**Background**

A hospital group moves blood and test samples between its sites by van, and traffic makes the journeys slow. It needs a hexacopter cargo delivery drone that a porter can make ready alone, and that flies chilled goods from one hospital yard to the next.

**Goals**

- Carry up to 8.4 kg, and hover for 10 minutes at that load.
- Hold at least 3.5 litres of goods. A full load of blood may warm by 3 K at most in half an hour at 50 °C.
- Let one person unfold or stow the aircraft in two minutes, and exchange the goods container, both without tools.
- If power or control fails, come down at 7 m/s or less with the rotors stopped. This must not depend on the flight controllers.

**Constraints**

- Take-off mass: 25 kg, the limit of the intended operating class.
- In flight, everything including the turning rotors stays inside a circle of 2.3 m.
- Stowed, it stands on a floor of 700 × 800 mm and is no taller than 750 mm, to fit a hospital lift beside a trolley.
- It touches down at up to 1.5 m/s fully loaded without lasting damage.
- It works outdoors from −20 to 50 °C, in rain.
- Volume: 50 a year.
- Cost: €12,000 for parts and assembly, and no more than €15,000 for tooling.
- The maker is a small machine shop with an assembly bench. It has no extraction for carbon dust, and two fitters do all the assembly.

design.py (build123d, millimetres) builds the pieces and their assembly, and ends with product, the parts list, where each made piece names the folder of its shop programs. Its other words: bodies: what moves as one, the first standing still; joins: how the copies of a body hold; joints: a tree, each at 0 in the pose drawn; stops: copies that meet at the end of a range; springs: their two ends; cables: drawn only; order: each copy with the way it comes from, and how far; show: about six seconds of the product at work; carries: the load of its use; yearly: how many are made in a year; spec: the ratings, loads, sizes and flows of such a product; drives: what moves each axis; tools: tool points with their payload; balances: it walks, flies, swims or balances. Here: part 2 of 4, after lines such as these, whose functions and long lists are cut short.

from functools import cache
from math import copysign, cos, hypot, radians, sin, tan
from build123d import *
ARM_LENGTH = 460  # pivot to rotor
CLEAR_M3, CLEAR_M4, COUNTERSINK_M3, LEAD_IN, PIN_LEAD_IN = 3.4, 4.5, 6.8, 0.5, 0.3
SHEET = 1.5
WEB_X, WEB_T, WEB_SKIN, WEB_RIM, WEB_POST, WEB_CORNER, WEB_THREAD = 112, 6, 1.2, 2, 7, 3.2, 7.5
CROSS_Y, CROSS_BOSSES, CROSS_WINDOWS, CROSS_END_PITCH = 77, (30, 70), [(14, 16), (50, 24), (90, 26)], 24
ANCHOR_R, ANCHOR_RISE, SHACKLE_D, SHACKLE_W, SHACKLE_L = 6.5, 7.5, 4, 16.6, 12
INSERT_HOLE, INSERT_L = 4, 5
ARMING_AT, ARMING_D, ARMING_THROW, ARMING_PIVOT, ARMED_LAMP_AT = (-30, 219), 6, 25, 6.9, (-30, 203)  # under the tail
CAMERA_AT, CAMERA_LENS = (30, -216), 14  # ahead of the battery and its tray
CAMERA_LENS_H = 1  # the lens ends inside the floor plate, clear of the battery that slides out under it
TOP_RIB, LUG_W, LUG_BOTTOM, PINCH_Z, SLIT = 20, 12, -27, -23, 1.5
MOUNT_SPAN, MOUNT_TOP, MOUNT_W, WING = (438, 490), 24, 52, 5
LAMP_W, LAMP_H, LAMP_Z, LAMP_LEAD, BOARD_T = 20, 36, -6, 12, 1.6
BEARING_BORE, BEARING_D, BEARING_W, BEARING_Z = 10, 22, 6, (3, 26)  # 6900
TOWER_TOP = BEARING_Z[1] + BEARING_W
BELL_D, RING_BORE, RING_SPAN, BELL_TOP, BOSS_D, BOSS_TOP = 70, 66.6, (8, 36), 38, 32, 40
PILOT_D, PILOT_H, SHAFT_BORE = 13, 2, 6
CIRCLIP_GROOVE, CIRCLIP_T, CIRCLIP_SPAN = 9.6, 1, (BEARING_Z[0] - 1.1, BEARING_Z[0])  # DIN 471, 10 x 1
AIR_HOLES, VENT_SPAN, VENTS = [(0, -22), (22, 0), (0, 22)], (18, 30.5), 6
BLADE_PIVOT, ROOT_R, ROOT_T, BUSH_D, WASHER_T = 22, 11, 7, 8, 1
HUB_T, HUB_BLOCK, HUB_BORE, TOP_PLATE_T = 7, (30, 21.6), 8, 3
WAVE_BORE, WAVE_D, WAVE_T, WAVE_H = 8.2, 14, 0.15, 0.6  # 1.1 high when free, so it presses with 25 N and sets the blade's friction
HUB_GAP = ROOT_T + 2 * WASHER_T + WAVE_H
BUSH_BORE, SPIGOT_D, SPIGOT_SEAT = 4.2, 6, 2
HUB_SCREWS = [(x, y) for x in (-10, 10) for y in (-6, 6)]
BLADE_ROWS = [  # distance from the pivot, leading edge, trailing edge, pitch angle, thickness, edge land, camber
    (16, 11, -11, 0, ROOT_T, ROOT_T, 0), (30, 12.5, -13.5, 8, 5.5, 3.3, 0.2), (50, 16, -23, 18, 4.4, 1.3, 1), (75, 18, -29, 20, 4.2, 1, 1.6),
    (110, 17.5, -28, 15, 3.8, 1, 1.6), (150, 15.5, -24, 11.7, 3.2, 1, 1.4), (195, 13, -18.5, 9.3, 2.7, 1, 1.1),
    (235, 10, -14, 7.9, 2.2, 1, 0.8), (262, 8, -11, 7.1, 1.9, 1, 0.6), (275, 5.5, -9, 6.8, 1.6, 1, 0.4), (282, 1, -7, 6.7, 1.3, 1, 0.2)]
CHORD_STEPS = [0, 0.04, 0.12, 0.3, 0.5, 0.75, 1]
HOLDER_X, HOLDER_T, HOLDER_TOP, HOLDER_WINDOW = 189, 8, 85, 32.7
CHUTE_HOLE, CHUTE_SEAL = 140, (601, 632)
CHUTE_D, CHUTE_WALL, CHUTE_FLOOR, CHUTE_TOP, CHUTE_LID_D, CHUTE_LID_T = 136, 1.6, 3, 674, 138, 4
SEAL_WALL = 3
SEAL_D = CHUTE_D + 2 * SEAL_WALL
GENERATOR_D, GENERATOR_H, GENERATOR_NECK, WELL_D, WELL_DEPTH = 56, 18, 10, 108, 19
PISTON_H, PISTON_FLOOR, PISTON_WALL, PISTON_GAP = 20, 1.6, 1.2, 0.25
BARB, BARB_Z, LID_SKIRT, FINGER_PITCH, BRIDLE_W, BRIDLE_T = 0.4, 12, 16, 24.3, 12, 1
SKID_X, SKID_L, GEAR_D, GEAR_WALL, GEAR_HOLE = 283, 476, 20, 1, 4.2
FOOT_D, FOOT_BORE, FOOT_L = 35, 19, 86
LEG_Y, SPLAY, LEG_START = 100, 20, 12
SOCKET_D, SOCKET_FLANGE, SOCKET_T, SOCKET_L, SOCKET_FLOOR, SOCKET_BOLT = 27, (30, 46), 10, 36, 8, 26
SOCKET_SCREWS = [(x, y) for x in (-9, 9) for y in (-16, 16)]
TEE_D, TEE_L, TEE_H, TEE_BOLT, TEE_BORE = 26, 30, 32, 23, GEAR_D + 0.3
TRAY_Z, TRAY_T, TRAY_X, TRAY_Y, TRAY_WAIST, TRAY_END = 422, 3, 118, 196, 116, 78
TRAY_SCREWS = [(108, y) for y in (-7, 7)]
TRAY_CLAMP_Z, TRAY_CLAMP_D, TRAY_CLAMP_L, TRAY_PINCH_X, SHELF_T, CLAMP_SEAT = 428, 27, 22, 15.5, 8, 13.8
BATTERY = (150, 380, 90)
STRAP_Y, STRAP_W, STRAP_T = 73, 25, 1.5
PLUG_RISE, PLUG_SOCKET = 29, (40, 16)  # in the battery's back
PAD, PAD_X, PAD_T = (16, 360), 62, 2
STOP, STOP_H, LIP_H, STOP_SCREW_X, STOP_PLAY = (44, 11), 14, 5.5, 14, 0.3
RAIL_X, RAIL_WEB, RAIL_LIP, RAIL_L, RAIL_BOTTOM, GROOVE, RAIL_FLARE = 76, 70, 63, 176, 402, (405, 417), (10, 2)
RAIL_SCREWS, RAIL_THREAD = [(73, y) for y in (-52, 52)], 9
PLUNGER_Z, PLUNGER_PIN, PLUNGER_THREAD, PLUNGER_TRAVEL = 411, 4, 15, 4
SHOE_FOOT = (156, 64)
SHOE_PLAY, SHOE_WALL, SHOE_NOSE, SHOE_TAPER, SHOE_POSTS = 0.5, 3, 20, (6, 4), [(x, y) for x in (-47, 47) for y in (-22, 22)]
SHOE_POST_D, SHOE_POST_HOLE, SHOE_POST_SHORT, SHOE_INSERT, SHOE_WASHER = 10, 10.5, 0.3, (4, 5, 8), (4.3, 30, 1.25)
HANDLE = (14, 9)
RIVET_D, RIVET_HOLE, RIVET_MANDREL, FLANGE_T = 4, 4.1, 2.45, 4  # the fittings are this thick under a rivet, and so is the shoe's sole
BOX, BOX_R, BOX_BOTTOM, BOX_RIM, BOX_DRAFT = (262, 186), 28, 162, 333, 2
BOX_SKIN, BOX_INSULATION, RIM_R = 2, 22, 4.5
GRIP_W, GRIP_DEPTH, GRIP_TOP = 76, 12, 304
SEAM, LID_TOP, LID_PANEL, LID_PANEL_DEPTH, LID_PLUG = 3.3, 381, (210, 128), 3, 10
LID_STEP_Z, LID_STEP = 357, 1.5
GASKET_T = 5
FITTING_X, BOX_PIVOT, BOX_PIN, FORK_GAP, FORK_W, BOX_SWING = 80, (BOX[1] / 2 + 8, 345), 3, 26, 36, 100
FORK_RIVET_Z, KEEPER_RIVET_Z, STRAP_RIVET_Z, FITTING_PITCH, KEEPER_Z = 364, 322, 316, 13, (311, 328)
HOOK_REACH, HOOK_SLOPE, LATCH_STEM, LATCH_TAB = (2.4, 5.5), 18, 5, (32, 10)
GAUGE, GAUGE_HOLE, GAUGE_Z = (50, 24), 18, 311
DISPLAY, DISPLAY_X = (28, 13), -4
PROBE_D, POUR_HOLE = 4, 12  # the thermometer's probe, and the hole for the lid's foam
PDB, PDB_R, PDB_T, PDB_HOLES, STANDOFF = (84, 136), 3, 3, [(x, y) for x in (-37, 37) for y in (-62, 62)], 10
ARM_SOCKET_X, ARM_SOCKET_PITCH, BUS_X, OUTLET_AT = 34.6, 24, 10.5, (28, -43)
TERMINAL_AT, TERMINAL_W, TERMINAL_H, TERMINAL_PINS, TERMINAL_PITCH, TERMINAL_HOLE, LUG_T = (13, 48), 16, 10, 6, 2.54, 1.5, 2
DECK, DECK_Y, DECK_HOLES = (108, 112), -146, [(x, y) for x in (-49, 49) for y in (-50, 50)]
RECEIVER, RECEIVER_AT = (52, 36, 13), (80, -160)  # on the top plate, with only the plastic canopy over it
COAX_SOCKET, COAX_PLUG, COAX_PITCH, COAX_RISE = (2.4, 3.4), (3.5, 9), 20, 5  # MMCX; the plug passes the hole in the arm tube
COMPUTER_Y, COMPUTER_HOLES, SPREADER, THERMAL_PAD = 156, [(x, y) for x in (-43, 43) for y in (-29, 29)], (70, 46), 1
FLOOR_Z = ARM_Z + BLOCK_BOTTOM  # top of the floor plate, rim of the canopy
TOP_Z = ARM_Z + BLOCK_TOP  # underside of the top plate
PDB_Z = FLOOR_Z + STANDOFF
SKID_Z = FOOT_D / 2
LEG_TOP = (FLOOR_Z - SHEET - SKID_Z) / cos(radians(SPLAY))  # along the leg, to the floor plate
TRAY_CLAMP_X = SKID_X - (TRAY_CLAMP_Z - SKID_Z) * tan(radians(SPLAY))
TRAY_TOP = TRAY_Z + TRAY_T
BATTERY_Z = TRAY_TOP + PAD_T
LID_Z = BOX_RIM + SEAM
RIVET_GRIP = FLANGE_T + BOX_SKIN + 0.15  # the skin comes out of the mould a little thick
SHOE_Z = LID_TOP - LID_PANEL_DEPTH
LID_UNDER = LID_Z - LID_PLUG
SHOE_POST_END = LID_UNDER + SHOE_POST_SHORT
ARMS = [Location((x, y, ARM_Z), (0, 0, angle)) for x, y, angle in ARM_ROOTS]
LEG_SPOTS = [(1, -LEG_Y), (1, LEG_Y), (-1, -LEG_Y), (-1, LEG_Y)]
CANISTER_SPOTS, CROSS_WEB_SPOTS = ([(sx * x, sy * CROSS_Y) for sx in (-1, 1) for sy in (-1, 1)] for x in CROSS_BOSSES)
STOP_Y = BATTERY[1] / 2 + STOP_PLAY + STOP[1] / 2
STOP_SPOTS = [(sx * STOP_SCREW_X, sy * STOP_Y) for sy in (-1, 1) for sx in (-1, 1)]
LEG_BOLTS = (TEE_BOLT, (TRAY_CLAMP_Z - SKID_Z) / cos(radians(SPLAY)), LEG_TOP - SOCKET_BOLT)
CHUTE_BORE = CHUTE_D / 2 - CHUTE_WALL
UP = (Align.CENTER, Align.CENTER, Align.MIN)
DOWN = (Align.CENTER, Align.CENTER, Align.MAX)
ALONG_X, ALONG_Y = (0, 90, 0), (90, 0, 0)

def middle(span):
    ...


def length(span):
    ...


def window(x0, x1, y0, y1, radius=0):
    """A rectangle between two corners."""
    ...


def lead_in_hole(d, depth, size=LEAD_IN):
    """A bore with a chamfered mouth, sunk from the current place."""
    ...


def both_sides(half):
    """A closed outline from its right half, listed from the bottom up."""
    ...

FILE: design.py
def make_motor_bell():
    spigot, under = RING_BORE / 2 + 0.03, TOWER_TOP + 0.5
    with BuildPart() as bell:
        with BuildSketch(Plane.XZ):
            Polygon((BEARING_BORE / 2, TOWER_TOP), (6.7, TOWER_TOP), (6.7, under), (spigot - 0.5, under), (spigot, under + 0.5), (spigot, RING_SPAN[1]), (BELL_D / 2, RING_SPAN[1]),
                    (BELL_D / 2, BELL_TOP - 0.8), (BELL_D / 2 - 0.8, BELL_TOP), (BOSS_D / 2, BELL_TOP), (BOSS_D / 2, BOSS_TOP), (BEARING_BORE / 2 + 0.4, BOSS_TOP),
                    (BEARING_BORE / 2, BOSS_TOP - 0.4), align=None)
        revolve(axis=Axis.Z)
        with BuildSketch() as vents:
            Circle(VENT_SPAN[1])
            Circle(VENT_SPAN[0], mode=Mode.SUBTRACT)
            with PolarLocations(middle(VENT_SPAN), VENTS):
                Rectangle(20, 6, mode=Mode.SUBTRACT)  # spokes
            fillet(vents.vertices(), 3.3)
            with Locations(*HUB_SCREWS):
                Circle(1.5)
        extrude(amount=BOSS_TOP, mode=Mode.SUBTRACT)
    return bell.part


def make_motor_shaft():
    """Slides through the bearings and is tight in the bell; its head is the propeller's pilot."""
    run, tight, groove, top, bore = BEARING_BORE / 2, BEARING_BORE / 2 + 0.015, CIRCLIP_SPAN[0], BOSS_TOP + PILOT_H, SHAFT_BORE / 2
    with BuildPart() as shaft:
        with BuildSketch(Plane.XZ):
            Polygon((bore, 0.3), (run - 0.4, 0.3), (run, 0.7), (run, groove), (CIRCLIP_GROOVE / 2, groove), (CIRCLIP_GROOVE / 2, BEARING_Z[0]), (run, BEARING_Z[0]), (run, TOWER_TOP + 0.2),
                    (tight, TOWER_TOP + 0.6), (tight, BOSS_TOP), (PILOT_D / 2 - 0.03, BOSS_TOP), (PILOT_D / 2 - 0.03, top - 0.4), (PILOT_D / 2 - 0.43, top), (bore, top), align=None)
        revolve(axis=Axis.Z)
    return shaft.part


# Propeller


def propeller_hub_plan():
    with BuildSketch(mode=Mode.PRIVATE) as flat:
        SlotCenterToCenter(2 * BLADE_PIVOT, 2 * ROOT_R, rotation=90)
        RectangleRounded(*HUB_BLOCK, 1)
        fillet([v for v in flat.vertices() if abs(abs(v.X) - ROOT_R) < 0.01 and abs(v.Y) < BLADE_PIVOT - 1], 2.7)
    return flat.sketch


def make_propeller_hub():
    """The block between the roots stops each blade when it is folded."""
    with BuildPart() as hub:
        extrude(propeller_hub_plan(), amount=HUB_T)
        with BuildSketch():
            RectangleRounded(*HUB_BLOCK, 1)
        extrude(amount=HUB_T + HUB_GAP)
        Cylinder(PILOT_D / 2, PILOT_H + 0.5, align=UP, mode=Mode.SUBTRACT)
        chamfer(hub.faces().sort_by(Axis.Z)[0].inner_wires().edges(), LEAD_IN)
        with BuildSketch():
            Circle(HUB_BORE / 2)
            with Locations(*HUB_SCREWS):
                Circle(CLEAR_M3 / 2)
            with GridLocations(0, 2 * BLADE_PIVOT, 1, 2):
                Circle(2)
        extrude(amount=HUB_T + HUB_GAP, mode=Mode.SUBTRACT)
        with Locations((0, 0, HUB_T)), GridLocations(0, 2 * BLADE_PIVOT, 1, 2):
            Cylinder(SPIGOT_D / 2, SPIGOT_SEAT, align=DOWN, mode=Mode.SUBTRACT)
    return hub.part


def make_propeller_plate():
    with BuildPart() as plate:
        with BuildSketch():
            add(propeller_hub_plan())
            Circle(HUB_BORE / 2, mode=Mode.SUBTRACT)
            with Locations(*HUB_SCREWS):
                Circle(CLEAR_M3 / 2, mode=Mode.SUBTRACT)
            with GridLocations(0, 2 * BLADE_PIVOT, 1, 2):
                Circle(SPIGOT_D / 2 + 0.1, mode=Mode.SUBTRACT)
        extrude(amount=TOP_PLATE_T)
    return plate.part


def make_blade_bush():
    """Its spigots sit in the hub and the plate, so the blade's pull of 1.9 kN is taken in double shear. It fits either way up."""
    with BuildPart() as bush:
        Cylinder(SPIGOT_D / 2 - 0.025, HUB_GAP + 2 * SPIGOT_SEAT - 0.4)
        chamfer(bush.edges().filter_by(GeomType.CIRCLE), 0.3)
        Cylinder(BUSH_D / 2, HUB_GAP)
        Cylinder(BUSH_BORE / 2, 2 * HUB_GAP, mode=Mode.SUBTRACT)
    return bush.part


def blade_line(row, side):
    """Points from the leading to the trailing edge: on the back (1), the face (-1) or the camber line (0)."""
    x, lead, trail, angle, thick, land, camber = row
    points = []
    for t in CHORD_STEPS:
        y, u = lead + t * (trail - lead), t**0.6
        half = land / 2 + (thick - land) * 2 * u * (1 - u)
        points.append((x, y, y * tan(radians(angle)) + camber * 4 * t * (1 - t) + side * half))
    return points


def blade_section(row):
    back, face = blade_line(row, 1), blade_line(row, -1)
    curves = [Edge.make_spline(line, parameters=CHORD_STEPS) for line in (back, face)]
    return Face(Wire([curves[0], Edge.make_line(back[-1], face[-1]), curves[1], Edge.make_line(face[0], back[0])]))


@cache
def make_blade_ccw():
    """Bought in matched, balanced pairs. Along +x from its pivot, leading edge toward +y."""
    sections = [blade_section(row) for row in BLADE_ROWS]
    with BuildPart() as blade:
        with BuildSketch():
            Circle(ROOT_R)
            add(window(0, BLADE_ROWS[0][0], -ROOT_R, ROOT_R))
            Circle(BUSH_D / 2 + 0.1, mode=Mode.SUBTRACT)
        extrude(amount=ROOT_T / 2, both=True)
        loft(sections)
    return blade.part


def make_blade_cw():
    with BuildPart() as blade:
        mirror(make_blade_ccw(), about=Plane.XZ)
    return blade.part


# Landing gear and tray


def make_leg():
    with BuildPart() as leg:
        with BuildSketch(Plane.XY.offset(LEG_START)):
            Circle(GEAR_D / 2)
            Circle(GEAR_D / 2 - GEAR_WALL, mode=Mode.SUBTRACT)
        extrude(amount=LEG_TOP - SOCKET_FLOOR - LEG_START)
        with Locations(*[(0, 0, z) for z in LEG_BOLTS]):
            Cylinder(GEAR_HOLE / 2, 2 * GEAR_D, rotation=ALONG_Y, mode=Mode.SUBTRACT)
    return leg.part


def make_skid():
    with BuildPart() as skid:
        with BuildSketch(Plane.XZ):
            Circle(GEAR_D / 2)
            Circle(GEAR_D / 2 - GEAR_WALL, mode=Mode.SUBTRACT)
        extrude(amount=SKID_L / 2, both=True)
        with GridLocations(0, 2 * LEG_Y, 1, 2):
            Cylinder(GEAR_HOLE / 2, 2 * GEAR_D, rotation=ALONG_X, mode=Mode.SUBTRACT)
    return skid.part


def make_foot():
    with BuildPart() as foot:
        with BuildSketch():
            Circle(FOOT_D / 2)
            Circle(FOOT_BORE / 2, mode=Mode.SUBTRACT)  # stretched over the skid
        extrude(amount=FOOT_L)
    return foot.part


def make_leg_socket():
    """z runs up the leg; the slanted face through the origin seats under the floor plate."""
    seat = Rot(0, SPLAY, 0)
    with BuildPart() as socket:
        with BuildSketch(Plane.XY.offset(-SOCKET_T)):
            RectangleRounded(*SOCKET_FLANGE, 4)
        extrude(amount=2 * SOCKET_T)
        split(bisect_by=Plane(seat), keep=Keep.BOTTOM)
        with BuildSketch(Plane.XY.offset(-SOCKET_T)):
            Circle(SOCKET_D / 2)
            Rectangle(SOCKET_D, TEE_D - 1, mode=Mode.INTERSECT)  # flats for the bolt and its nut
        extrude(amount=SOCKET_T - SOCKET_L)
        with Locations(Plane((0, 0, -SOCKET_L), z_dir=(0, 0, -1))):
            lead_in_hole(GEAR_D + 0.1, SOCKET_L - SOCKET_FLOOR)
        with Locations((0, 0, -SOCKET_BOLT)):
            Cylinder(GEAR_HOLE / 2, 2 * SOCKET_D, rotation=ALONG_Y, mode=Mode.SUBTRACT)
        with Locations(seat), Locations(*SOCKET_SCREWS):
            Cylinder(2, 40, mode=Mode.SUBTRACT)
    return socket.part


def make_skid_tee():
    with BuildPart() as tee:
        Cylinder(TEE_D / 2, TEE_L, rotation=ALONG_Y)
        Cylinder(TEE_D / 2 - 0.2, TEE_H, align=UP)
        Cylinder(5, TEE_D + 1, rotation=ALONG_X)  # seats for the bolts and nuts
        with Locations((0, 0, TEE_BOLT)):
            Cylinder(5, TEE_D + 1, rotation=ALONG_Y)
            Cylinder(GEAR_HOLE / 2, 2 * TEE_D, rotation=ALONG_Y, mode=Mode.SUBTRACT)
        Cylinder(TEE_BORE / 2, TEE_L, rotation=ALONG_Y, mode=Mode.SUBTRACT)
        chamfer([e for e in tee.edges().filter_by(GeomType.CIRCLE) if abs(e.radius - TEE_BORE / 2) < 0.01], LEAD_IN)
        with Locations((0, 0, TEE_H)):
            lead_in_hole(TEE_BORE, TEE_H - LEG_START)
        Cylinder(GEAR_HOLE / 2, 2 * TEE_D, rotation=ALONG_X, mode=Mode.SUBTRACT)
    return tee.part


def make_tray_clamp():
    """A slit collar on the leg, with a level shelf for the tray toward -x. A bolt through the leg places it and carries the load; the pinch only takes out play."""
    lean, shelf = Rot(0, -SPLAY, 0), TRAY_Z - TRAY_CLAMP_Z
    with BuildPart() as clamp:
        with BuildSketch(Plane(lean)):
            Circle(TRAY_CLAMP_D / 2)
            add(window(0, TRAY_PINCH_X + 3.5, -6, 6, 2))
        extrude(amount=TRAY_CLAMP_L / 2, both=True)
        with BuildSketch(Plane.XY.offset(shelf)):
            add(window(TRAY_SCREWS[0][0] - TRAY_CLAMP_X - 7, 0, -13, 13, 4))
        extrude(amount=-SHELF_T)
        with Locations(lean):
            Cylinder(5, 2 * CLAMP_SEAT, rotation=ALONG_Y)  # seats for the bolt and its nut
            Cylinder(GEAR_HOLE / 2, 2 * TRAY_CLAMP_D, rotation=ALONG_Y, mode=Mode.SUBTRACT)
            Cylinder(GEAR_D / 2 + 0.05, 60, mode=Mode.SUBTRACT)
            with Locations((20, 0, 0)):
                Box(30, SLIT, 60, mode=Mode.SUBTRACT)
            with Locations((TRAY_PINCH_X, 0, 0)):
                Cylinder(CLEAR_M3 / 2, 20, rotation=ALONG_Y, mode=Mode.SUBTRACT)
        with Locations(*[(x - TRAY_CLAMP_X, y, shelf) for x, y in TRAY_SCREWS]):
            Cylinder(CLEAR_M4 / 2, 2 * SHELF_T, mode=Mode.SUBTRACT)
    return clamp.part


def tray_screw_spots():
    return [(side * x, leg_y + y) for side, leg_y in LEG_SPOTS for x, y in TRAY_SCREWS]


def rail_screw_spots():
    return [(side * x, y) for side in (1, -1) for x, y in RAIL_SCREWS]


def make_battery_tray():
    with BuildPart() as tray:
        with BuildSketch() as flat:
            Polygon(*both_sides([(TRAY_END, -TRAY_Y), (TRAY_X, -TRAY_WAIST), (TRAY_X, TRAY_WAIST), (TRAY_END, TRAY_Y)]), align=None)
            fillet(flat.vertices(), 10)
            RectangleRounded(STOP[0] + 2, 2 * STOP_Y + STOP[1] + 2, 3)  # tongues for the battery's stop and lip
            with Locations(*STOP_SPOTS):
                Circle(CLEAR_M3 / 2, mode=Mode.SUBTRACT)
            with GridLocations(BATTERY[0] + STRAP_T, 2 * STRAP_Y, 2, 2):
                RectangleRounded(4, STRAP_W + 2, 1, mode=Mode.SUBTRACT)
            with GridLocations(0, 76, 1, 5):  # cooling windows
                RectangleRounded(106, 60, 8, mode=Mode.SUBTRACT)
            with Locations(*tray_screw_spots()):
                Circle(CLEAR_M4 / 2, mode=Mode.SUBTRACT)
        extrude(amount=TRAY_T)
        with Locations(*[(x, y, TRAY_T) for x, y in rail_screw_spots()]):
            CounterSinkHole(CLEAR_M3 / 2, COUNTERSINK_M3 / 2, counter_sink_angle=90)
    return tray.part


def make_battery_pad():
    """Keeps the battery off the screw heads, and from slipping."""
    with BuildPart() as pad:
        with BuildSketch():
            RectangleRounded(*PAD, 4)
        extrude(amount=PAD_T)
    return pad.part


def battery_block(high, ramp):
    """A block on the tray's end with two inserts; its square face, toward -y, meets the battery."""
    half = STOP[1] / 2
    with BuildPart(mode=Mode.PRIVATE) as block:
        with BuildSketch(Plane.YZ):
            Polygon((-half, 0), (half, 0), (half, high - ramp[1]), (half - ramp[0], high), (-half, high), align=None)
        extrude(amount=STOP[0] / 2, both=True)
        with GridLocations(2 * STOP_SCREW_X, 0, 2, 1):
            Cylinder(INSERT_HOLE / 2, INSERT_L + 2, align=UP, mode=Mode.SUBTRACT)
    return block.part


def make_battery_stop():
    """The battery is pushed home against it."""
    return battery_block(STOP_H, (7, 6))


def make_battery_lip():
    """The battery slides in over it and drops behind it, where the straps hold it down."""
    return battery_block(LIP_H, (3, 3))


def make_battery():
    w, l, h = BATTERY
    with BuildPart() as battery:
        with BuildSketch():
            RectangleRounded(w, l, 8)
        extrude(amount=h)
        chamfer(battery.edges().group_by(Axis.Z)[-1], 2)
        with Locations((0, l / 2, PLUG_RISE)):
            Box(PLUG_SOCKET[0], 20, PLUG_SOCKET[1])
        with Locations((0, -l / 2, h / 2)):
            Box(80, 24, 26, mode=Mode.SUBTRACT)  # hand hold
    return battery.part


def plug_outline(grow=0):
    with BuildSketch(mode=Mode.PRIVATE) as flat:
        Polygon((-22, -10), (22, -10), (22, 7), (19, 10), (-22, 10), align=None)
        if grow:
            offset(amount=grow)
    return flat.sketch


def make_plug_boot():
    """Cut from the blade holders' rubber sheet and stretched over the battery plug. Drawn as it presses on the battery's back, where it keeps rain off the contacts."""
    with BuildPart() as boot:
        with BuildSketch(Plane.XY.offset(BATTERY[1] / 2 - PLUG_Y)):
            add(plug_outline(3))
            add(plug_outline(-0.4), mode=Mode.SUBTRACT)
        extrude(amount=HOLDER_T)
    return boot.part


def make_battery_plug():
    with BuildPart() as plug:
        with BuildSketch():
            add(plug_outline())
        extrude(amount=30)
        Box(*smaller(PLUG_SOCKET, 0.03), 8, align=UP, mode=Mode.SUBTRACT)
    return plug.part


def make_lead_tie():
    """Round both battery leads, above their grommet: a pull on the plug doesn't reach the board."""
    with BuildPart() as tie:
        with BuildSketch():
            SlotOverall(16.1, 8.9)
            SlotOverall(13.7, 6.5, mode=Mode.SUBTRACT)
        extrude(amount=3.6)
        with Locations((9.8, 0, 0)):
            Box(4.6, 6.4, 6.2, align=UP)
    return tie.part


def make_battery_strap():
    w, _, h = BATTERY
    with BuildPart() as strap:
        with BuildSketch(Plane.XZ):
            add(window(-w / 2 - STRAP_T, w / 2 + STRAP_T, -PAD_T - TRAY_T - STRAP_T, h + STRAP_T, STRAP_T + 0.1))
            add(window(-w / 2, w / 2, -PAD_T - TRAY_T, h), mode=Mode.SUBTRACT)
        extrude(amount=STRAP_W / 2, both=True)
    return strap.part


# Carrier and cold box


def make_carrier_rail():
    """The same at both ends, so it serves on both sides."""
    end, (low, high), (lead, flare) = RAIL_L / 2, GROOVE, RAIL_FLARE
    with BuildPart() as rail:
        with BuildSketch(Plane.YZ.offset(RAIL_LIP)):
            add(window(-end, end, RAIL_BOTTOM, TRAY_Z))
            for s in (-1, 1):  # the battery straps pass over its ends
                add(window(s * (STRAP_Y - STRAP_W / 2 - 4), s * 2 * end, TRAY_Z - STRAP_T - 0.5, TRAY_Z + 20, 4.2), mode=Mode.SUBTRACT)
        extrude(amount=RAIL_X - RAIL_LIP)
        with BuildSketch(Plane.YZ.offset(RAIL_LIP)):
            Polygon(*both_sides([(end - lead, low), (end, low - flare), (end, high + flare), (end - lead, high)]), align=None)
        extrude(amount=RAIL_WEB - RAIL_LIP, mode=Mode.SUBTRACT)
        with Locations((RAIL_X, 0, PLUNGER_Z)):
            Cylinder(4, 2 * (RAIL_X - RAIL_WEB), rotation=ALONG_X, mode=Mode.SUBTRACT)  # M8 x 1
        with Locations(*[(x, y, TRAY_Z) for x, y in RAIL_SCREWS]):
            Cylinder(1.5, RAIL_THREAD, align=DOWN, mode=Mode.SUBTRACT)
    return rail.part


def shoe_post_places(z):
    return [Pos(x, y, z) for x, y in SHOE_POSTS]


def make_box_shoe():
    """Four posts, bedded in sealant, reach through the lid, which rests on wide washers screwed to their ends; they stop the screws from crushing its foam.
    Two long runners slide into the rails from the front; their noses taper both ways, find the rails and push the plunger back.
    The bar across their front is the grip for sliding and the stop; the box is carried by the bar in the middle."""
    neck, flange, low, top = RAIL_LIP - SHOE_PLAY, RAIL_WEB - SHOE_PLAY, GROOVE[0], GROOVE[1] - SHOE_PLAY
    inner, end, foot, (aside, down) = neck - SHOE_WALL, RAIL_L / 2, SHOE_FOOT[1] / 2, SHOE_TAPER
    heel, keel = end - SHOE_NOSE, low - 6
    with BuildPart() as shoe:
        with BuildSketch(Plane.XY.offset(SHOE_Z)):
            add(window(inner, SHOE_FOOT[0] / 2, -foot, foot, 1))
            add(window(neck, SHOE_FOOT[0] / 2 - 2, 2 - foot, foot - 2, 1), mode=Mode.SUBTRACT)
        extrude(amount=RAIL_BOTTOM - 1 - SHOE_Z)
        with BuildSketch(Plane.YZ.offset(inner)):
            Polygon((-foot, SHOE_Z + 7), (foot, SHOE_Z + 7), (heel, keel), (heel, low), (-end, low), (-end, keel + 3), align=None)
        extrude(amount=SHOE_WALL)
        with BuildSketch(Plane.XZ.offset(-heel)):
            add(window(inner, flange, low, top))
        extrude(amount=heel + end)
        for outer, bottom in ((flange, low), (neck, keel)):
            with BuildSketch(Plane.XZ.offset(-heel)):
                add(window(inner, outer, bottom, top))
            with BuildSketch(Plane.XZ.offset(-end)):
                add(window(inner - aside, outer - aside, low + down, top - down))
            loft(ruled=True)
        with BuildSketch(Plane.XY.offset(low + SHOE_WALL)):
            for span in ((5 - end, -HANDLE[0]), (HANDLE[0], heel - 2)):
                add(window(inner - 5, flange - SHOE_WALL, *span, 2))
        extrude(amount=top - low, mode=Mode.SUBTRACT)
        mirror(about=Plane.YZ)
        with BuildSketch(Plane.XY.offset(SHOE_Z)):
            Rectangle(2 * neck, 2 * foot)
            with GridLocations(54, 0, 2, 1):
                RectangleRounded(42, 28, 8, mode=Mode.SUBTRACT)
        extrude(amount=FLANGE_T)
        with BuildSketch(Plane.YZ):
            add(window(-HANDLE[0] / 2, HANDLE[0] / 2, top - HANDLE[1], top, 4))
        extrude(amount=neck, both=True)
        with BuildSketch(Plane.YZ) as bar:
            add(window(-end - 7, -end, low, top))
            fillet(bar.vertices().group_by(Axis.X)[0], 3)
        extrude(amount=RAIL_X, both=True)
        with GridLocations(2 * flange, 0, 2, 1), Locations((0, 0, PLUNGER_Z)):
            Cylinder(PLUNGER_PIN / 2 + 0.4, 3 * PLUNGER_TRAVEL, rotation=ALONG_X, mode=Mode.SUBTRACT)
        with Locations(*shoe_post_places(SHOE_POST_END)):
            Cylinder(SHOE_POST_D / 2, SHOE_Z - SHOE_POST_END, align=UP)
        chamfer(shoe.edges().group_by(Axis.Z)[0], LEAD_IN)
        with Locations(*shoe_post_places(SHOE_POST_END)):
            Cylinder(SHOE_INSERT[1] / 2, SHOE_INSERT[2] + 2, align=UP, mode=Mode.SUBTRACT)
    return shoe.part


def box_face(z):
    """How far the front and back faces of the box and its lid stand from the middle, at a height."""
    return BOX[1] / 2 - max(BOX_RIM - z, z - LID_Z) * tan(radians(BOX_DRAFT)) - LID_STEP * (z > LID_STEP_Z)


def tub(size, radius, z0, z1, edge):
    """A rounded block that narrows from z0 toward z1, with its far edge rounded."""
    lean = abs(z1 - z0) * tan(radians(BOX_DRAFT))
    with BuildPart(mode=Mode.PRIVATE) as block:
        with BuildSketch(Plane.XY.offset(z0)):
            RectangleRounded(*size, radius)
        with BuildSketch(Plane.XY.offset(z1)):
            RectangleRounded(size[0] - 2 * lean, size[1] - 2 * lean, radius - lean)
        loft(ruled=True)
        if edge:
            fillet(block.edges().group_by(Axis.Z)[0 if z1 < z0 else -1], edge)
    return block.part


def smaller(size, by):
    return size[0] - 2 * by, size[1] - 2 * by


@cache
def box_solid(inset):
    """The double-walled box filled solid, inset under its skin."""
    with BuildPart(mode=Mode.PRIVATE) as box:
        add(tub(smaller(BOX, inset), BOX_R - inset, BOX_RIM - inset, BOX_BOTTOM + inset, 12 - inset))
        add(tub(smaller(BOX, BOX_INSULATION - inset), 14 + inset, BOX_RIM + 1, BOX_BOTTOM + BOX_INSULATION - inset, 6 + inset), mode=Mode.SUBTRACT)
        fillet(box.faces().sort_by(Axis.Z)[-1].edges(), RIM_R - inset)
        with GridLocations(BOX[0] + 40 - 2 * GRIP_DEPTH, 0, 2, 1):  # a hand hold in each end
            add(tub(smaller((53, GRIP_W + 11), -inset), 14 + inset, GRIP_TOP + inset - 160, GRIP_TOP + inset, 2 + inset), mode=Mode.SUBTRACT)
        fillet(box.edges(Select.NEW), 3 - inset)
    return box.part


@cache
def lid_solid(inset):
    with BuildPart(mode=Mode.PRIVATE) as lid:
        add(tub(smaller(BOX, inset), BOX_R - inset, LID_Z + inset, LID_STEP_Z - inset, 1))
        add(tub(smaller(BOX, BOX_INSULATION + 1.5 + inset), 13 - inset, LID_Z + 4, LID_UNDER + inset, 6 - inset))
        rim = lid.faces().filter_by(lambda face: face.inner_wires())[0]
        fillet(rim.inner_wires().edges(), 2 + inset)
        fillet(lid.faces().filter_by(lambda face: face.inner_wires())[0].outer_wire().edges(), RIM_R - inset)
        rise = LID_STEP_Z - 6 - LID_Z  # the upper half stands back by a step
        back = LID_STEP + inset + (rise - inset) * tan(radians(BOX_DRAFT))
        add(tub(smaller(BOX, back), BOX_R - back, LID_Z + rise, LID_TOP - inset, 9 - inset))
        add(tub(smaller(LID_PANEL, -inset), 12 + inset, LID_TOP + 1, SHOE_Z - inset, 2 + inset), mode=Mode.SUBTRACT)
    return lid.part


def face_place(side, x, z):
    """On the front (-1) or back (1) face of the box or lid, with z pointing out."""
    tilt = BOX_DRAFT if z > BOX_RIM else -BOX_DRAFT
    return Pos(x, side * box_face(z), z) * Rot(-side * (90 - tilt), 0, 0)


def fitting_rivets(side, z):
    return [face_place(side, x + s * FITTING_PITCH / 2, z) for x in (-FITTING_X, FITTING_X) for s in (-1, 1)]


def box_rivet_places():
    return fitting_rivets(-1, KEEPER_RIVET_Z) + fitting_rivets(1, STRAP_RIVET_Z)


def lid_rivet_places():
    return fitting_rivets(-1, FORK_RIVET_Z) + fitting_rivets(1, FORK_RIVET_Z)


def make_box_body():
    with BuildPart() as box:
        add(box_solid(0))
        add(box_solid(BOX_SKIN), mode=Mode.SUBTRACT)
        with Locations(face_place(-1, 0, GAUGE_Z)):  # also where the foam is poured
            Cylinder(GAUGE_HOLE / 2, 2 * BOX_SKIN + 2, mode=Mode.SUBTRACT)
            Cylinder(PROBE_D / 2, BOX_INSULATION + 2, align=DOWN, mode=Mode.SUBTRACT)
        with Locations(*box_rivet_places()):
            Cylinder(RIVET_HOLE / 2, 2 * BOX_SKIN + 2, mode=Mode.SUBTRACT)
    return box.part


def make_box_lid():
    with BuildPart() as lid:
        add(lid_solid(0))
        add(lid_solid(BOX_SKIN), mode=Mode.SUBTRACT)
        with Locations(*lid_rivet_places()):
            Cylinder(RIVET_HOLE / 2, 2 * BOX_SKIN + 2, mode=Mode.SUBTRACT)
        with Locations((0, 0, SHOE_Z)):
            Cylinder(POUR_HOLE / 2, 2 * BOX_SKIN + 2, mode=Mode.SUBTRACT)
        with Locations(*shoe_post_places(SHOE_Z)):
            Hole(SHOE_POST_HOLE / 2)
    return lid.part


def make_box_foam():
    with BuildPart() as foam:
        add(box_solid(BOX_SKIN))
        with Locations(face_place(-1, 0, GAUGE_Z)):
            Cylinder(GAUGE_HOLE / 2 + 1, 28, mode=Mode.SUBTRACT)
            Cylinder(PROBE_D / 2 + 0.1, BOX_INSULATION, align=DOWN, mode=Mode.SUBTRACT)
        with Locations(*box_rivet_places()):
            Cylinder(3, 20, mode=Mode.SUBTRACT)
    return foam.part


def make_lid_foam():
    with BuildPart() as foam:
        add(lid_solid(BOX_SKIN))
        with Locations(*lid_rivet_places()):
            Cylinder(3, 20, mode=Mode.SUBTRACT)
        with Locations(*shoe_post_places(SHOE_Z)):
            Hole(SHOE_POST_HOLE / 2)
    return foam.part


def make_box_gasket():
    """Stretched round the lid's plug, and squeezed by a third."""
    with BuildPart() as gasket:
        with BuildSketch():
            RectangleRounded(*smaller(BOX, 12), BOX_R - 8)
            RectangleRounded(*smaller(BOX, BOX_INSULATION + 1), 13.5, mode=Mode.SUBTRACT)
        extrude(amount=GASKET_T)
    return gasket.part


def on_face(z, out):
    return box_face(z) + out, z


def fitting_holes(z):
    """Two rivet holes through a fitting on the back face."""
    with BuildPart(mode=Mode.PRIVATE) as holes:
        with Locations(*[face_place(1, s * FITTING_PITCH / 2, z) for s in (-1, 1)]):
            Cylinder(RIVET_HOLE / 2 + 0.1, 2 * FLANGE_T + 1)
    return holes.part


def knuckle():
    """The eye of a latch or hinge strap, with the tang that meets the fork at the end of the swing."""
    with BuildSketch(mode=Mode.PRIVATE) as flat:
        with Locations(BOX_PIVOT):
            Circle(4.3)
            with Locations(Rot(0, 0, BOX_DRAFT - BOX_SWING)):
                add(window(-4.35, 0, 0, 8))
    return flat.sketch


def make_box_fork():
    """On the lid: two at the back for the hinge straps, two in front for the latches."""
    (y, z), step = BOX_PIVOT, LID_STEP_Z + 0.3
    with BuildPart() as fork:
        with BuildSketch(Plane.YZ):
            Polygon(on_face(LID_Z + 3, 0), on_face(LID_Z + 3, FLANGE_T), on_face(LID_STEP_Z - 2, FLANGE_T), on_face(step + 2, FLANGE_T), on_face(372, FLANGE_T), on_face(372, 0),
                    on_face(step, 0), on_face(step, LID_STEP), align=None)
        extrude(amount=FORK_W / 2, both=True)
        with BuildSketch(Plane.YZ.offset(FORK_GAP / 2)) as ear:
            Polygon(on_face(LID_Z + 3, 1), (y + 5, LID_Z + 3), (y + 5, z + 5), on_face(370, FLANGE_T), on_face(370, LID_STEP + 1), align=None)
            fillet(ear.vertices().group_by(Axis.X)[-1], 4)
        extrude(amount=(FORK_W - FORK_GAP) / 2)
        mirror(about=Plane.YZ)
        with Locations((0, y, z)):
            Cylinder(BOX_PIN / 2 + 0.15, FORK_W, rotation=ALONG_X, mode=Mode.SUBTRACT)
        add(fitting_holes(FORK_RIVET_Z), mode=Mode.SUBTRACT)
    return fork.part


def make_hinge_strap():
    y, z = BOX_PIVOT
    with BuildPart() as strap:
        with BuildSketch(Plane.YZ):
            Polygon(on_face(308, 0), on_face(308, FLANGE_T), on_face(324, FLANGE_T), (y + 3, 332), (y + 3, z), (y - 2.5, z), (y - 2.5, 334), on_face(329, 0), align=None)
            add(knuckle())
            with Locations(BOX_PIVOT):
                Circle(BOX_PIN / 2, mode=Mode.SUBTRACT)
        extrude(amount=FORK_GAP / 2 - 0.25, both=True)
        add(fitting_holes(STRAP_RIVET_Z), mode=Mode.SUBTRACT)
    return strap.part


def on_hook(inward):
    """A point of the slope on which a latch and its keeper bear, so far inward from the latch's pivot."""
    return BOX_PIVOT[0] - inward, KEEPER_Z[0] + (inward - HOOK_REACH[0]) * tan(radians(HOOK_SLOPE))


def make_box_latch():
    """Hooks under its keeper. The hook rises toward the box, so cargo and gasket draw it further shut; 25 N at the tab open it."""
    (y, z), hook, (tab_w, tab_l) = BOX_PIVOT, KEEPER_Z[0], LATCH_TAB
    back, under = y + 1 + LATCH_STEM, hook - LATCH_STEM
    with BuildPart() as latch:
        with BuildSketch(Plane.YZ):
            Polygon((y + 1, z), on_hook(-1), on_hook(HOOK_REACH[1]), (y - 7.4, hook - 0.2), (y - 7.4, under + 1), (y + 1, under), (back, under), (back, z - 8), (y + 4, z), align=None)
            add(knuckle())
            with Locations(BOX_PIVOT):
                Circle(BOX_PIN / 2, mode=Mode.SUBTRACT)
        extrude(amount=FORK_GAP / 2 - 0.25, both=True)
        with BuildSketch(Plane.YZ) as tab:
            Polygon((y + 1.5, under + 1.5), (back - 1, hook - tab_l), (back + 2, hook - tab_l), (back, under + 1.5), align=None)
            fillet(tab.vertices().group_by(Axis.Y)[0], 1)
        extrude(amount=tab_w / 2, both=True)
    return latch.part


def make_latch_keeper():
    """The ramp under its ledge rises toward the box and draws the latch further shut."""
    y = BOX_PIVOT[0]
    low, high = KEEPER_Z
    with BuildPart() as keeper:
        with BuildSketch(Plane.YZ):
            Polygon(on_face(low + 2, 0), on_hook(HOOK_REACH[1] + 2), on_hook(HOOK_REACH[0]), (y + 0.7, low + 1.8), (y + 0.7, low + 5), on_face(low + 6, FLANGE_T), on_face(high, FLANGE_T),
                    on_face(high, 0), align=None)
        extrude(amount=FORK_W / 2 - 2, both=True)
        add(fitting_holes(KEEPER_RIVET_Z), mode=Mode.SUBTRACT)
    return keeper.part


def make_thermometer():
    with BuildPart() as case:
        with BuildSketch():
            RectangleRounded(*GAUGE, 3)
        extrude(amount=5)
        chamfer(case.edges().group_by(Axis.Z)[-1], 1)
        Cylinder(GAUGE_HOLE / 2 - 0.1, 13, align=DOWN)  # holds its cell
        Cylinder(PROBE_D / 2 + 0.04, BOX_INSULATION + 6, align=DOWN)  # tight in the inner skin, it reaches the cargo's air
        with BuildSketch(Plane.XZ):  # two barbs catch behind the outer skin
            Polygon(*both_sides([(GAUGE_HOLE / 2 - 0.5, -9), (GAUGE_HOLE / 2 + 0.5, -BOX_SKIN - 0.3)]), align=None)
        extrude(amount=1.5, both=True)
        with Locations((DISPLAY_X, 0, 5)):
            Box(*DISPLAY, 1.5, align=DOWN, mode=Mode.SUBTRACT)
    return case.part


def make_thermometer_display():
    with BuildPart() as display:
        with Locations((DISPLAY_X, 0, 3.5)):
            Box(*DISPLAY, 1, align=UP)
    return display.part

# Parachute


def make_parachute_canister():
    """A closed cylinder with a well for the gas generator. Four screws outside free it, packed as it is, from the hatch that it covers."""
    high, bore, seat = CHUTE_TOP - CHUTE_LID_T - TOP_Z - SHEET, CHUTE_BORE, GENERATOR_D / 2 + 1.5
    neck, groove = GENERATOR_NECK / 2 + 0.15, bore + BARB + 0.15
    with BuildPart() as canister:
        with BuildSketch(Plane.XZ):
            Polygon((neck, -WELL_DEPTH), (seat + 1, -WELL_DEPTH), (WELL_D / 2, 0), (CHUTE_D / 2, 0), (CHUTE_D / 2, high), (bore + LEAD_IN, high), (bore, high - 1.5),
                    (bore, high - BARB_Z), (groove, high - BARB_Z - 1), (groove, high - BARB_Z - 3), (bore, high - BARB_Z - 4.5), (bore, CHUTE_FLOOR + 2), (bore - 2, CHUTE_FLOOR),
                    (WELL_D / 2 - 1, CHUTE_FLOOR), (seat, CHUTE_FLOOR - WELL_DEPTH), (neck, CHUTE_FLOOR - WELL_DEPTH), align=None)
        revolve(axis=Axis.Z)
        with BuildSketch():  # ears
            with Locations(*[(x, y - copysign(9, y)) for x, y in CANISTER_SPOTS]):
                SlotCenterToCenter(18, 11, rotation=90)
            with Locations(*CANISTER_SPOTS):
                Circle(CLEAR_M3 / 2, mode=Mode.SUBTRACT)
        extrude(amount=CHUTE_FLOOR)
        with Locations((0, 0, high)):  # the bridle's two tapes leave under the lid
            Box(BRIDLE_W + 1, 2 * CHUTE_D, BRIDLE_T + 0.3, align=DOWN, mode=Mode.SUBTRACT)
    return canister.part


def make_parachute_piston():
    """A cup between the gas and the cloth, which throws the pack out and leaves with it."""
    r = CHUTE_BORE - PISTON_GAP
    with BuildPart() as piston:
        with BuildSketch(Plane.XZ):
            Polygon((0, 0), (r - 2.2, 0), (r, 2.2), (r, PISTON_H), (r - PISTON_WALL, PISTON_H), (r - PISTON_WALL, PISTON_FLOOR + 1.4), (r - PISTON_WALL - 1.4, PISTON_FLOOR), (0, PISTON_FLOOR), align=None)
        revolve(axis=Axis.Z)
    return piston.part


def make_gas_generator():
    """Its neck is glued into the canister's floor, and holds the socket for the firing lead outside the gas."""
    with BuildPart() as generator:
        add(make_puck(GENERATOR_D, GENERATOR_H))
        Cylinder(GENERATOR_NECK / 2, CHUTE_FLOOR + 2, align=DOWN)
    return generator.part


def make_parachute_lid():
    """Snaps into the canister's groove: 90 N press it on, and its ramps let go at 135 N, a tenth of the piston's push. A fingernail under its rim lifts it."""
    r, skirt, barb = CHUTE_LID_D / 2, CHUTE_BORE - 0.2, CHUTE_BORE + BARB
    with BuildPart() as lid:
        with BuildSketch(Plane.XZ):
            Polygon((0, CHUTE_LID_T - 2.4), (skirt - 1.2, CHUTE_LID_T - 2.4), (skirt - 1.2, -LID_SKIRT), (skirt - 0.2, -LID_SKIRT), (barb, -BARB_Z - 1.5), (barb, -BARB_Z - 0.8), (skirt, 0.3 - BARB_Z),
                    (skirt, 0), (r, 0), (r, CHUTE_LID_T - 1), (r - 1, CHUTE_LID_T), (46, CHUTE_LID_T), (45, CHUTE_LID_T - 0.8), (0, CHUTE_LID_T - 0.8), align=None)
        revolve(axis=Axis.Z)
        with PolarLocations(0, 2), PolarLocations(skirt, 6, -2.5 * FINGER_PITCH, 6 * FINGER_PITCH):
            Box(6, 2, LID_SKIRT, align=DOWN, mode=Mode.SUBTRACT)  # slits part the skirt into fourteen like fingers
        Box(BRIDLE_W + 1, CHUTE_LID_D, LID_SKIRT, align=DOWN, mode=Mode.SUBTRACT)  # for the bridle
    return lid.part


def make_canister_seal():
    """A foam band round the canister."""
    with BuildPart() as seal:
        with BuildSketch():
            Circle(SEAL_D / 2)
            Circle(SEAL_D / 2 - SEAL_WALL, mode=Mode.SUBTRACT)
        extrude(amount=length(CHUTE_SEAL))
    return seal.part


def make_packed_parachute():
    """Pressed into its sleeve by its maker."""
    high = CHUTE_TOP - TOP_Z - SHEET - CHUTE_FLOOR - PISTON_FLOOR - 2.5
    with BuildPart() as pack:
        Cylinder(CHUTE_BORE - 1.6, high, align=UP)
        fillet(pack.edges().filter_by(GeomType.CIRCLE), 3)
        with Locations((0, 0, PISTON_H)):
            Cylinder(CHUTE_BORE - 0.1, high - PISTON_H - LID_SKIRT - 3, align=UP)
    return pack.part


def make_shackle_bow():
    """A D shackle, about its pin, which lies along y."""
    eye = SHACKLE_D + 0.6
    leg = (SHACKLE_W - eye) / 2
    with BuildPart() as bow:
        with BuildLine(Plane.YZ) as path:
            Line((-leg, 0), (-leg, SHACKLE_L))
            RadiusArc((-leg, SHACKLE_L), (leg, SHACKLE_L), leg)
            Line((leg, SHACKLE_L), (leg, 0))
        with BuildSketch():
            with Locations((0, -leg)):
                Circle(SHACKLE_D / 2)
        sweep(path=path.wire())
        with GridLocations(0, 2 * leg, 1, 2):
            Cylinder(4.4, eye, rotation=ALONG_Y)
        with Locations(Plane.XZ.offset(SHACKLE_W / 2)):
            CounterSinkHole(SHACKLE_D / 2 + 0.05, 3.2, eye, counter_sink_angle=90)
        Cylinder(SHACKLE_D / 2, SHACKLE_W, rotation=ALONG_Y, mode=Mode.SUBTRACT)
    return bow.part


def make_shackle_pin():
    with BuildPart() as pin:
        with BuildSketch(Plane.XZ):
            Polygon((0, 0), (0, -SHACKLE_W), (SHACKLE_D / 2, -SHACKLE_W), (SHACKLE_D / 2, SHACKLE_D / 2 - 3.2), (3.2, 0), align=None)
        revolve(axis=Axis.Z)
        with BuildSketch():
            RegularPolygon(1.25, 6, major_radius=False)
        extrude(amount=-1.8, mode=Mode.SUBTRACT)
    return pin.part


def make_arming_switch():
    """A toggle switch: its case seats behind the panel at z = 0."""
    with BuildPart() as switch:
        Box(13.2, 12.2, 9.7, align=DOWN)
        Cylinder(ARMING_D / 2, 9, align=UP)
        with Locations((0, 0, ARMING_PIVOT - 2.4)):
            Cylinder(2.2, 9, align=UP, mode=Mode.SUBTRACT)
        with Locations((0, 0, -9.7)), GridLocations(4.7, 4.8, 3, 2):
            Box(0.8, 2, 4.2, align=DOWN)
    return switch.part


def make_arming_lever():
    """Drawn at safe."""
    with BuildPart() as lever:
        with Locations(Location((0, 0, ARMING_PIVOT), (0, -ARMING_THROW / 2, 0))):
            Sphere(2.16)
            Cone(1, 1.5, 12.6, align=UP)
    return lever.part


def make_armed_lamp():
    """A 5 mm LED."""
    with BuildPart() as lamp:
        Cylinder(2.5, 8.6, align=UP)
        fillet(lamp.edges().group_by(Axis.Z)[-1], 2.35)
        Cylinder(2.9, 1, align=UP)
        Box(3, 0.5, 4, align=DOWN)
    return lamp.part


def make_puck(d, h):
    """A round bought unit: gas generator, satellite receiver."""
    with BuildPart() as puck:
        Cylinder(d / 2, h, align=UP)
        fillet(puck.edges().group_by(Axis.Z)[-1], min(h / 4, 6))
    return puck.part


# Boards, avionics and plugs


def make_distribution_board():
    with BuildPart() as board:
        with BuildSketch():
            RectangleRounded(*PDB, PDB_R)
            with Locations(*PDB_HOLES):
                Circle(1.6, mode=Mode.SUBTRACT)
            with GridLocations(2 * ARM_SOCKET_X, ARM_SOCKET_PITCH, 2, 3), GridLocations(0, 7.2, 1, 2):  # the pins of the XT60 sockets
                Circle(1.35, mode=Mode.SUBTRACT)
            with Locations((0, TERMINAL_AT[1])), GridLocations(2 * TERMINAL_AT[0], 0, 2, 1), GridLocations(TERMINAL_PITCH, TERMINAL_PITCH, TERMINAL_PINS, TERMINAL_PINS):  # and those of the terminals
                Circle(TERMINAL_HOLE / 2, mode=Mode.SUBTRACT)
            with Locations(OUTLET_AT), GridLocations(5, 0, 2, 1):  # and those of the XT30 socket
                Circle(0.9, mode=Mode.SUBTRACT)
        extrude(amount=PDB_T)
    return board.part


def make_avionics_deck():
    with BuildPart() as deck:
        with BuildSketch():
            RectangleRounded(*DECK, 5)
            with Locations(*DECK_HOLES):
                Circle(CLEAR_M3 / 2, mode=Mode.SUBTRACT)
            with Locations((0, -28)), GridLocations(76, 0, 2, 1):
                RectangleRounded(20, 30, 5, mode=Mode.SUBTRACT)
        extrude(amount=SHEET)
    return deck.part


def make_module(w, l, h):
    """A cased bought unit on its adhesive pad, with a row of sockets in each side along y."""
    with BuildPart() as module:
        with BuildSketch():
            RectangleRounded(w, l, 3)
        extrude(amount=h)
        chamfer(module.edges().group_by(Axis.Z)[-1], 1)
        with Locations((0, 0, h / 2)), GridLocations(w, l / 4, 2, 3):
            Box(2, l / 6, 4, mode=Mode.SUBTRACT)
    return module.part


def coax_socket_places():
    """In the receiver's +y face, with z pointing out."""
    return [Location((s * COAX_PITCH / 2, RECEIVER[1] / 2, COAX_RISE), (-90, 0, 0)) for s in (-1, 1)]


def make_radio_receiver():
    """Two MMCX sockets take the leads of the rod antennas on the front arms."""
    with BuildPart() as receiver:
        add(make_module(*RECEIVER))
        with Locations(*coax_socket_places()):
            lead_in_hole(COAX_SOCKET[0], COAX_SOCKET[1] + 0.2, PIN_LEAD_IN)
    return receiver.part


def make_antenna_plug():
    """MMCX, crimped on an antenna's lead; its shoulder lies on z = 0."""
    with BuildPart() as plug:
        Cylinder(COAX_SOCKET[0] / 2 + 0.02, COAX_SOCKET[1], align=DOWN)
        Cylinder(COAX_PLUG[0] / 2, COAX_PLUG[1], align=UP)
        chamfer(plug.edges().group_by(Axis.Z)[0], PIN_LEAD_IN)
    return plug.part


def make_vision_computer():
    """Module and heat spreader hang under the carrier board, and squeeze a thermal pad on the top plate; its 15 W warm it by about 25 K."""
    with BuildPart() as computer:
        with BuildSketch():
            RectangleRounded(94, 66, 3)
            with Locations(*COMPUTER_HOLES):
                Circle(1.6, mode=Mode.SUBTRACT)
        extrude(amount=BOARD_T)
        Box(*SPREADER, STANDOFF - 0.85 * THERMAL_PAD, align=DOWN)
        Box(70, 36, 11, align=UP)  # its sockets
    return computer.part


def make_thermal_pad():
    with BuildPart() as pad:
        Box(*SPREADER, THERMAL_PAD, align=UP)
    return pad.part


def make_camera():
    with BuildPart() as camera:
        Box(26, 26, 14, align=UP)
        Cylinder(CAMERA_LENS / 2, CAMERA_LENS_H, align=DOWN)
    return camera.part


def socket_nose(less=0):
    with BuildSketch(mode=Mode.PRIVATE) as flat:
        Polygon((less - 6.7, 1 + less), (4.5, 1 + less), (6.7 - less, 3), (6.7 - less, 5.2), (4.5, 7.2 - less), (less - 6.7, 7.2 - less), align=None)
    return flat.sketch


def make_arm_socket():
    """XT60PW-F, about the middle between its pins; its nose points to +x."""
    with BuildPart() as socket:
        with BuildSketch(Plane.YZ.offset(-1.9)):
            add(window(-7.75, 7.75, 0, 8.2))
        extrude(amount=9.5)
        with BuildSketch(Plane.YZ.offset(7.6)):
            add(socket_nose())
        extrude(amount=7.8)
    return socket.part


def make_arm_plug():
    with BuildPart() as plug:
        with BuildSketch(Plane.YZ.offset(7.6)):
            add(window(-7.75, 7.75, 0, 8.2))
        extrude(amount=20)
        with BuildSketch(Plane.YZ.offset(7.6)):
            add(socket_nose(0.03))
        extrude(amount=7.8, mode=Mode.SUBTRACT)
    return plug.part


def make_small_plug(w, l, h):
    """A keyed plug seated in its board socket."""
    with BuildPart() as plug:
        Box(w, l, h, align=UP)
        chamfer(plug.edges().filter_by(Axis.Z).sort_by(Axis.X)[-1], 1)
    return plug.part


def make_power_terminal():
    with BuildPart() as terminal:
        Box(TERMINAL_W, TERMINAL_W, TERMINAL_H, align=UP)
        Cylinder(3, TERMINAL_H, align=UP, mode=Mode.SUBTRACT)
        with GridLocations(TERMINAL_PITCH, TERMINAL_PITCH, TERMINAL_PINS, TERMINAL_PINS):  # square pins, whose corners bite into the plated holes
            Box(1.12, 1.12, PDB_T, align=DOWN)
    return terminal.part


def make_cable_lug():
    with BuildPart() as lug:
        with BuildSketch():
            Circle(5.5)
            add(window(-3.2, 3.2, 0, 13))
            Circle(3.2, mode=Mode.SUBTRACT)
        extrude(amount=LUG_T)
        with Locations((0, 16, 3.5)):
            Cylinder(3.4, 9, rotation=ALONG_Y)
    return lug.part


# Standard parts


def make_cap_screw(d, long):
    """ISO 4762"""
    head, key = {3: (5.5, 2.5), 4: (7, 3)}[d]
    with BuildPart() as screw:
        Cylinder(head / 2, d, align=UP)
        chamfer(screw.edges().group_by(Axis.Z)[-1], d / 10)
        Cylinder(d / 2, long, align=DOWN)
        with BuildSketch(Plane.XY.offset(d)):
            RegularPolygon(key / 2, 6, major_radius=False)
        extrude(amount=-0.55 * d, mode=Mode.SUBTRACT)
    return screw.part


def make_button_screw(d, long):
    """ISO 7380"""
    (r, key), high = {3: (2.85, 2), 4: (3.8, 2.5), 6: (5.25, 4)}[d], 0.55 * d
    with BuildPart() as screw:
        with BuildSketch(Plane.XZ):
            with BuildLine():
                Polyline((0.45 * d, high), (0, high), (0, -long), (d / 2, -long), (d / 2, 0), (r, 0), (r, 0.08 * d))
                RadiusArc((r, 0.08 * d), (0.45 * d, high), -d)
            make_face()
        revolve(axis=Axis.Z)
        with BuildSketch(Plane.XY.offset(high)):
            RegularPolygon(key / 2, 6, major_radius=False)
        extrude(amount=-0.35 * d, mode=Mode.SUBTRACT)
    return screw.part


def make_countersunk_screw(d, long):
    """ISO 10642"""
    with BuildPart() as screw:
        with BuildSketch(Plane.XZ):
            Polygon((0, 0), (0, -long), (d / 2, -long), (d / 2, -0.62 * d), (1.12 * d, 0), align=None)
        revolve(axis=Axis.Z)
        with BuildSketch():
            RegularPolygon(d / 3, 6, major_radius=False)
        extrude(amount=-0.4 * d, mode=Mode.SUBTRACT)
    return screw.part


def make_tapping_screw(d, long):
    r, high = 0.95 * d, 0.83 * d
    with BuildPart() as screw:
        with BuildSketch(Plane.XZ):
            Polygon((0, high), (0, -long), (0.1 * d, -long), (d / 2, 0.8 * d - long), (d / 2, 0), (r, 0), (r, high / 2), (0.62 * d, high), align=None)
        revolve(axis=Axis.Z)
        with Locations((0, 0, high)):
            Box(d, 0.2 * d, high, mode=Mode.SUBTRACT)
            Box(0.2 * d, d, high, mode=Mode.SUBTRACT)
    return screw.part


def make_rivet_body():
    """A blind rivet as set through a flange and the box's skin."""
    r, bore, back = RIVET_D / 2, RIVET_MANDREL / 2, -RIVET_GRIP
    with BuildPart() as body:
        with BuildSketch(Plane.XZ):
            with BuildLine():
                Polyline((2.1 * r, 0.6), (2.1 * r, 0), (r, 0), (r, back), (1.45 * r, back - 0.4), (1.45 * r, back - 2), (r, back - RIVET_D), (bore, back - RIVET_D), (bore, 1.7))
                RadiusArc((bore, 1.7), (2.1 * r, 0.6), 6)
            make_face()
        revolve(axis=Axis.Z)
    return body.part


def make_rivet_mandrel():
    tail = -RIVET_GRIP - RIVET_D
    with BuildPart() as mandrel:
        with Locations((0, 0, tail)):
            Cylinder(RIVET_MANDREL / 2, -tail, align=UP)
            Cylinder(0.46 * RIVET_D, 1.6, align=DOWN)
        fillet(mandrel.edges().group_by(Axis.Z)[0], 1)
    return mandrel.part


def make_hexagon(d, flats, high, collar=0):
    """A nut, with the collar of its nylon insert if it has one, or a standoff."""
    with BuildPart() as nut:
        with BuildSketch():
            RegularPolygon(flats / 2, 6, major_radius=False)
        extrude(amount=high)
        if collar:
            Cylinder(0.47 * flats, high + collar, align=UP)
        Cylinder(d / 2, high + collar, align=UP, mode=Mode.SUBTRACT)
    return nut.part


def make_ring(bore, outside, high):
    """A washer, or one ring of a bearing."""
    with BuildPart() as ring:
        with BuildSketch():
            Circle(outside / 2)
            Circle(bore / 2, mode=Mode.SUBTRACT)
        extrude(amount=high)
    return ring.part


def make_insert(d, outside, long):
    with BuildPart() as insert:
        with BuildSketch():
            Circle(outside / 2)
            Circle(d / 2, mode=Mode.SUBTRACT)
        extrude(amount=-long)
    return insert.part


def make_dowel(d, long):
    """ISO 8734"""
    with BuildPart() as pin:
        with Locations((0, 0, long / 2)):
            Cylinder(d / 2, long)
        chamfer(pin.edges().filter_by(GeomType.CIRCLE), d / 10)
    return pin.part


def make_grooved_pin(d, long):
    """ISO 8742: grooves raise its middle third, which grips; its plain ends run free."""
    with BuildPart() as pin:
        Cylinder(d / 2, long)
        chamfer(pin.edges().filter_by(GeomType.CIRCLE), d / 10)
        Cylinder(d / 2 + 0.04, long / 3)
    return pin.part


def make_conical_washer(bore, outside, thick, high):
    with BuildPart() as washer:
        with BuildSketch(Plane.XZ):
            Polygon((outside / 2, 0), (outside / 2, thick), (bore / 2 + 0.4, high), (bore / 2, high), (bore / 2, high - thick), (outside / 2 - 0.4, 0), align=None)
        revolve(axis=Axis.Z)
    return washer.part


def make_wave_washer():
    """Three waves, at its working height."""
    wave = (WAVE_H - WAVE_T) / 2
    rim = lambda r: Edge.make_spline([(r * cos(radians(a)), r * sin(radians(a)), wave + wave * cos(radians(3 * a))) for a in range(0, 360, 10)], periodic=True)
    with BuildPart() as washer:
        extrude(Face.make_surface_from_curves(rim(WAVE_BORE / 2), rim(WAVE_D / 2)), amount=WAVE_T, dir=(0, 0, 1))
    return washer.part


def make_circlip():
    inner = CIRCLIP_GROOVE / 2
    with BuildPart() as ring:
        with BuildSketch():
            with Locations((0, 0.4)):
                Circle(inner + 1.4)
            with Locations((0, -5.5)):
                RectangleRounded(8.4, 4.6, 1)
            Circle(inner, mode=Mode.SUBTRACT)
            add(window(-1.2, 1.2, -10, 0), mode=Mode.SUBTRACT)
            with Locations((-2.7, -6), (2.7, -6)):
                Circle(0.75, mode=Mode.SUBTRACT)
        extrude(amount=CIRCLIP_T)
    return ring.part


def make_grommet(hole, bore, outside, lip, panel):
    with BuildPart() as grommet:
        with Locations((0, 0, lip / 2), (0, 0, -panel - lip / 2)):
            Cylinder(outside / 2, lip)
        fillet(grommet.edges().filter_by(GeomType.CIRCLE), 0.4 * lip)
        Cylinder(hole / 2, panel, align=DOWN)
        Cylinder(bore / 2, 20, mode=Mode.SUBTRACT)
    return grommet.part


def make_skid_plug():
    with BuildPart() as plug:
        Cylinder(GEAR_D / 2, 3, align=UP)
        chamfer(plug.edges().group_by(Axis.Z)[-1], 1)
        Cylinder(GEAR_D / 2 - GEAR_WALL - 1.2, 11, align=DOWN)
        with Locations(*[(0, 0, -2.4 * k) for k in range(1, 5)]):
            Cylinder(GEAR_D / 2 - GEAR_WALL + 0.04, 0.9, align=UP)  # ribs
        Cylinder(GEAR_D / 2 - GEAR_WALL - 2.4, 11, align=DOWN, mode=Mode.SUBTRACT)
    return plug.part


def make_plunger_body():
    with BuildPart() as body:
        Cylinder(4, PLUNGER_THREAD, align=DOWN)
        with BuildSketch():
            RegularPolygon(5, 6, major_radius=False)
        extrude(amount=5)
        Cylinder(PLUNGER_PIN / 2 + 0.03, 60, mode=Mode.SUBTRACT)
    return body.part


def make_plunger_pin():
    tip = -PLUNGER_THREAD - PLUNGER_TRAVEL
    with BuildPart() as pin:
        with BuildSketch(Plane.XZ):
            with BuildLine():
                Polyline((0, 22.3), (0, tip), (1.7, tip), (PLUNGER_PIN / 2, tip + 0.3), (PLUNGER_PIN / 2, 5.3), (5.6, 5.3), (5.6, 11), (9, 15.5), (9, 17))
                RadiusArc((9, 17), (0, 22.3), -11)
            make_face()
        revolve(axis=Axis.Z)
    return pin.part


# Places


def facing(point, direction):
    """At a point, with z along a direction: the side on which a screw's head lies."""
    return Plane(point, z_dir=direction).location


def on_arms(*places, arms=range(6)):
    return [ARMS[k] * place for k in arms for place in places]


def on_legs(*places):
    return [leg * place for leg in LEGS for place in places]


def on_box(sides, place=Location()):
    """The fittings are drawn on the back face; those in front are turned round."""
    return [Rot(0, 0, 90 - 90 * side) * Pos(side * x, 0, 0) * place for side in sides for x in (-FITTING_X, FITTING_X)]


X, Y, Z, DOWNWARD = (1, 0, 0), (0, 1, 0), (0, 0, 1), (0, 0, -1)
HERE = Location()
MOTOR = Pos(ARM_LENGTH, 0, MOUNT_TOP)
PROPELLER = MOTOR * Pos(0, 0, BOSS_TOP)
PIVOTS = [PROPELLER * Pos(0, s * BLADE_PIVOT, 0) for s in (1, -1)]
BLADES = [pivot * Pos(0, 0, HUB_T + WASHER_T + ROOT_T / 2) * Rot(0, 0, 180) for pivot in PIVOTS]
CAP = Plane((MOUNT_SPAN[1], 0, 0), x_dir=Y, z_dir=X).location
SKIDS = [Rot(0, 0, 90 - 90 * side) * Pos(SKID_X, 0, SKID_Z) * Rot(0, -SPLAY, 0) for side in (1, -1)]
LEGS = [SKIDS[side < 0] * Pos(0, side * y, 0) for side, y in LEG_SPOTS]
TRAY_CLAMPS = [Pos(side * TRAY_CLAMP_X, y, TRAY_CLAMP_Z) * Rot(0, 0, 90 - 90 * side) for side, y in LEG_SPOTS]
TRAY_PINCH = Rot(0, -SPLAY, 0) * Pos(TRAY_PINCH_X, 0, 0)
WEBS = [Rot(0, 0, turn) * Plane((WEB_X, 0, z), x_dir=(0, s, 0), z_dir=X).location for turn in (0, 180) for s, z in ((1, FLOOR_Z), (-1, TOP_Z))]
CROSS_WEBS = [Rot(0, 0, turn) * Plane.XZ.location * Pos(0, FLOOR_Z, -CROSS_Y - WEB_T / 2) for turn in (0, 180)]
SHACKLES = [Rot(0, 0, turn) * Pos(0, CROSS_Y, TOP_Z + ANCHOR_RISE) for turn in (0, 180)]
BATTERY_ENDS = [Rot(0, 0, turn) * Pos(0, STOP_Y, TRAY_TOP) for turn in (0, 180)]
ARMING = Plane((*ARMING_AT, FLOOR_Z), x_dir=X, z_dir=DOWNWARD).location
PDB_TOP = PDB_Z + PDB_T
PORTS = [(1, 0), (1, 1), (-1, 1), (-1, 0), (-1, -1), (1, -1)]  # each arm's side of the distribution board, and its row
ARM_SOCKETS = [Pos(side * ARM_SOCKET_X, row * ARM_SOCKET_PITCH, PDB_TOP) * Rot(0, 0, 90 - 90 * side) for side, row in PORTS]
BUS_SPOTS = [(side * BUS_X, row * ARM_SOCKET_PITCH) for side, row in PORTS]
TERMINALS = [Pos(s * TERMINAL_AT[0], TERMINAL_AT[1], PDB_TOP) for s in (-1, 1)]
STANDOFFS = [(x, y, FLOOR_Z) for x, y in PDB_HOLES] + [(x, DECK_Y + y, TOP_Z + SHEET) for x, y in DECK_HOLES] + [(x, COMPUTER_Y + y, TOP_Z + SHEET) for x, y in COMPUTER_HOLES]
CARRIED_T = [PDB_T] * 4 + [SHEET] * 4 + [BOARD_T] * 4  # what lies on each standoff
CHUTE_BASE = TOP_Z + SHEET + CHUTE_FLOOR
PLUG_Y, PLUG_Z = BATTERY[1] / 2 + 2, BATTERY_Z + PLUG_RISE
PLUNGER = facing((RAIL_WEB + PLUNGER_THREAD, 0, PLUNGER_Z), X)
RIVETS = [place * Pos(0, 0, FLANGE_T) for place in lid_rivet_places() + box_rivet_places()]
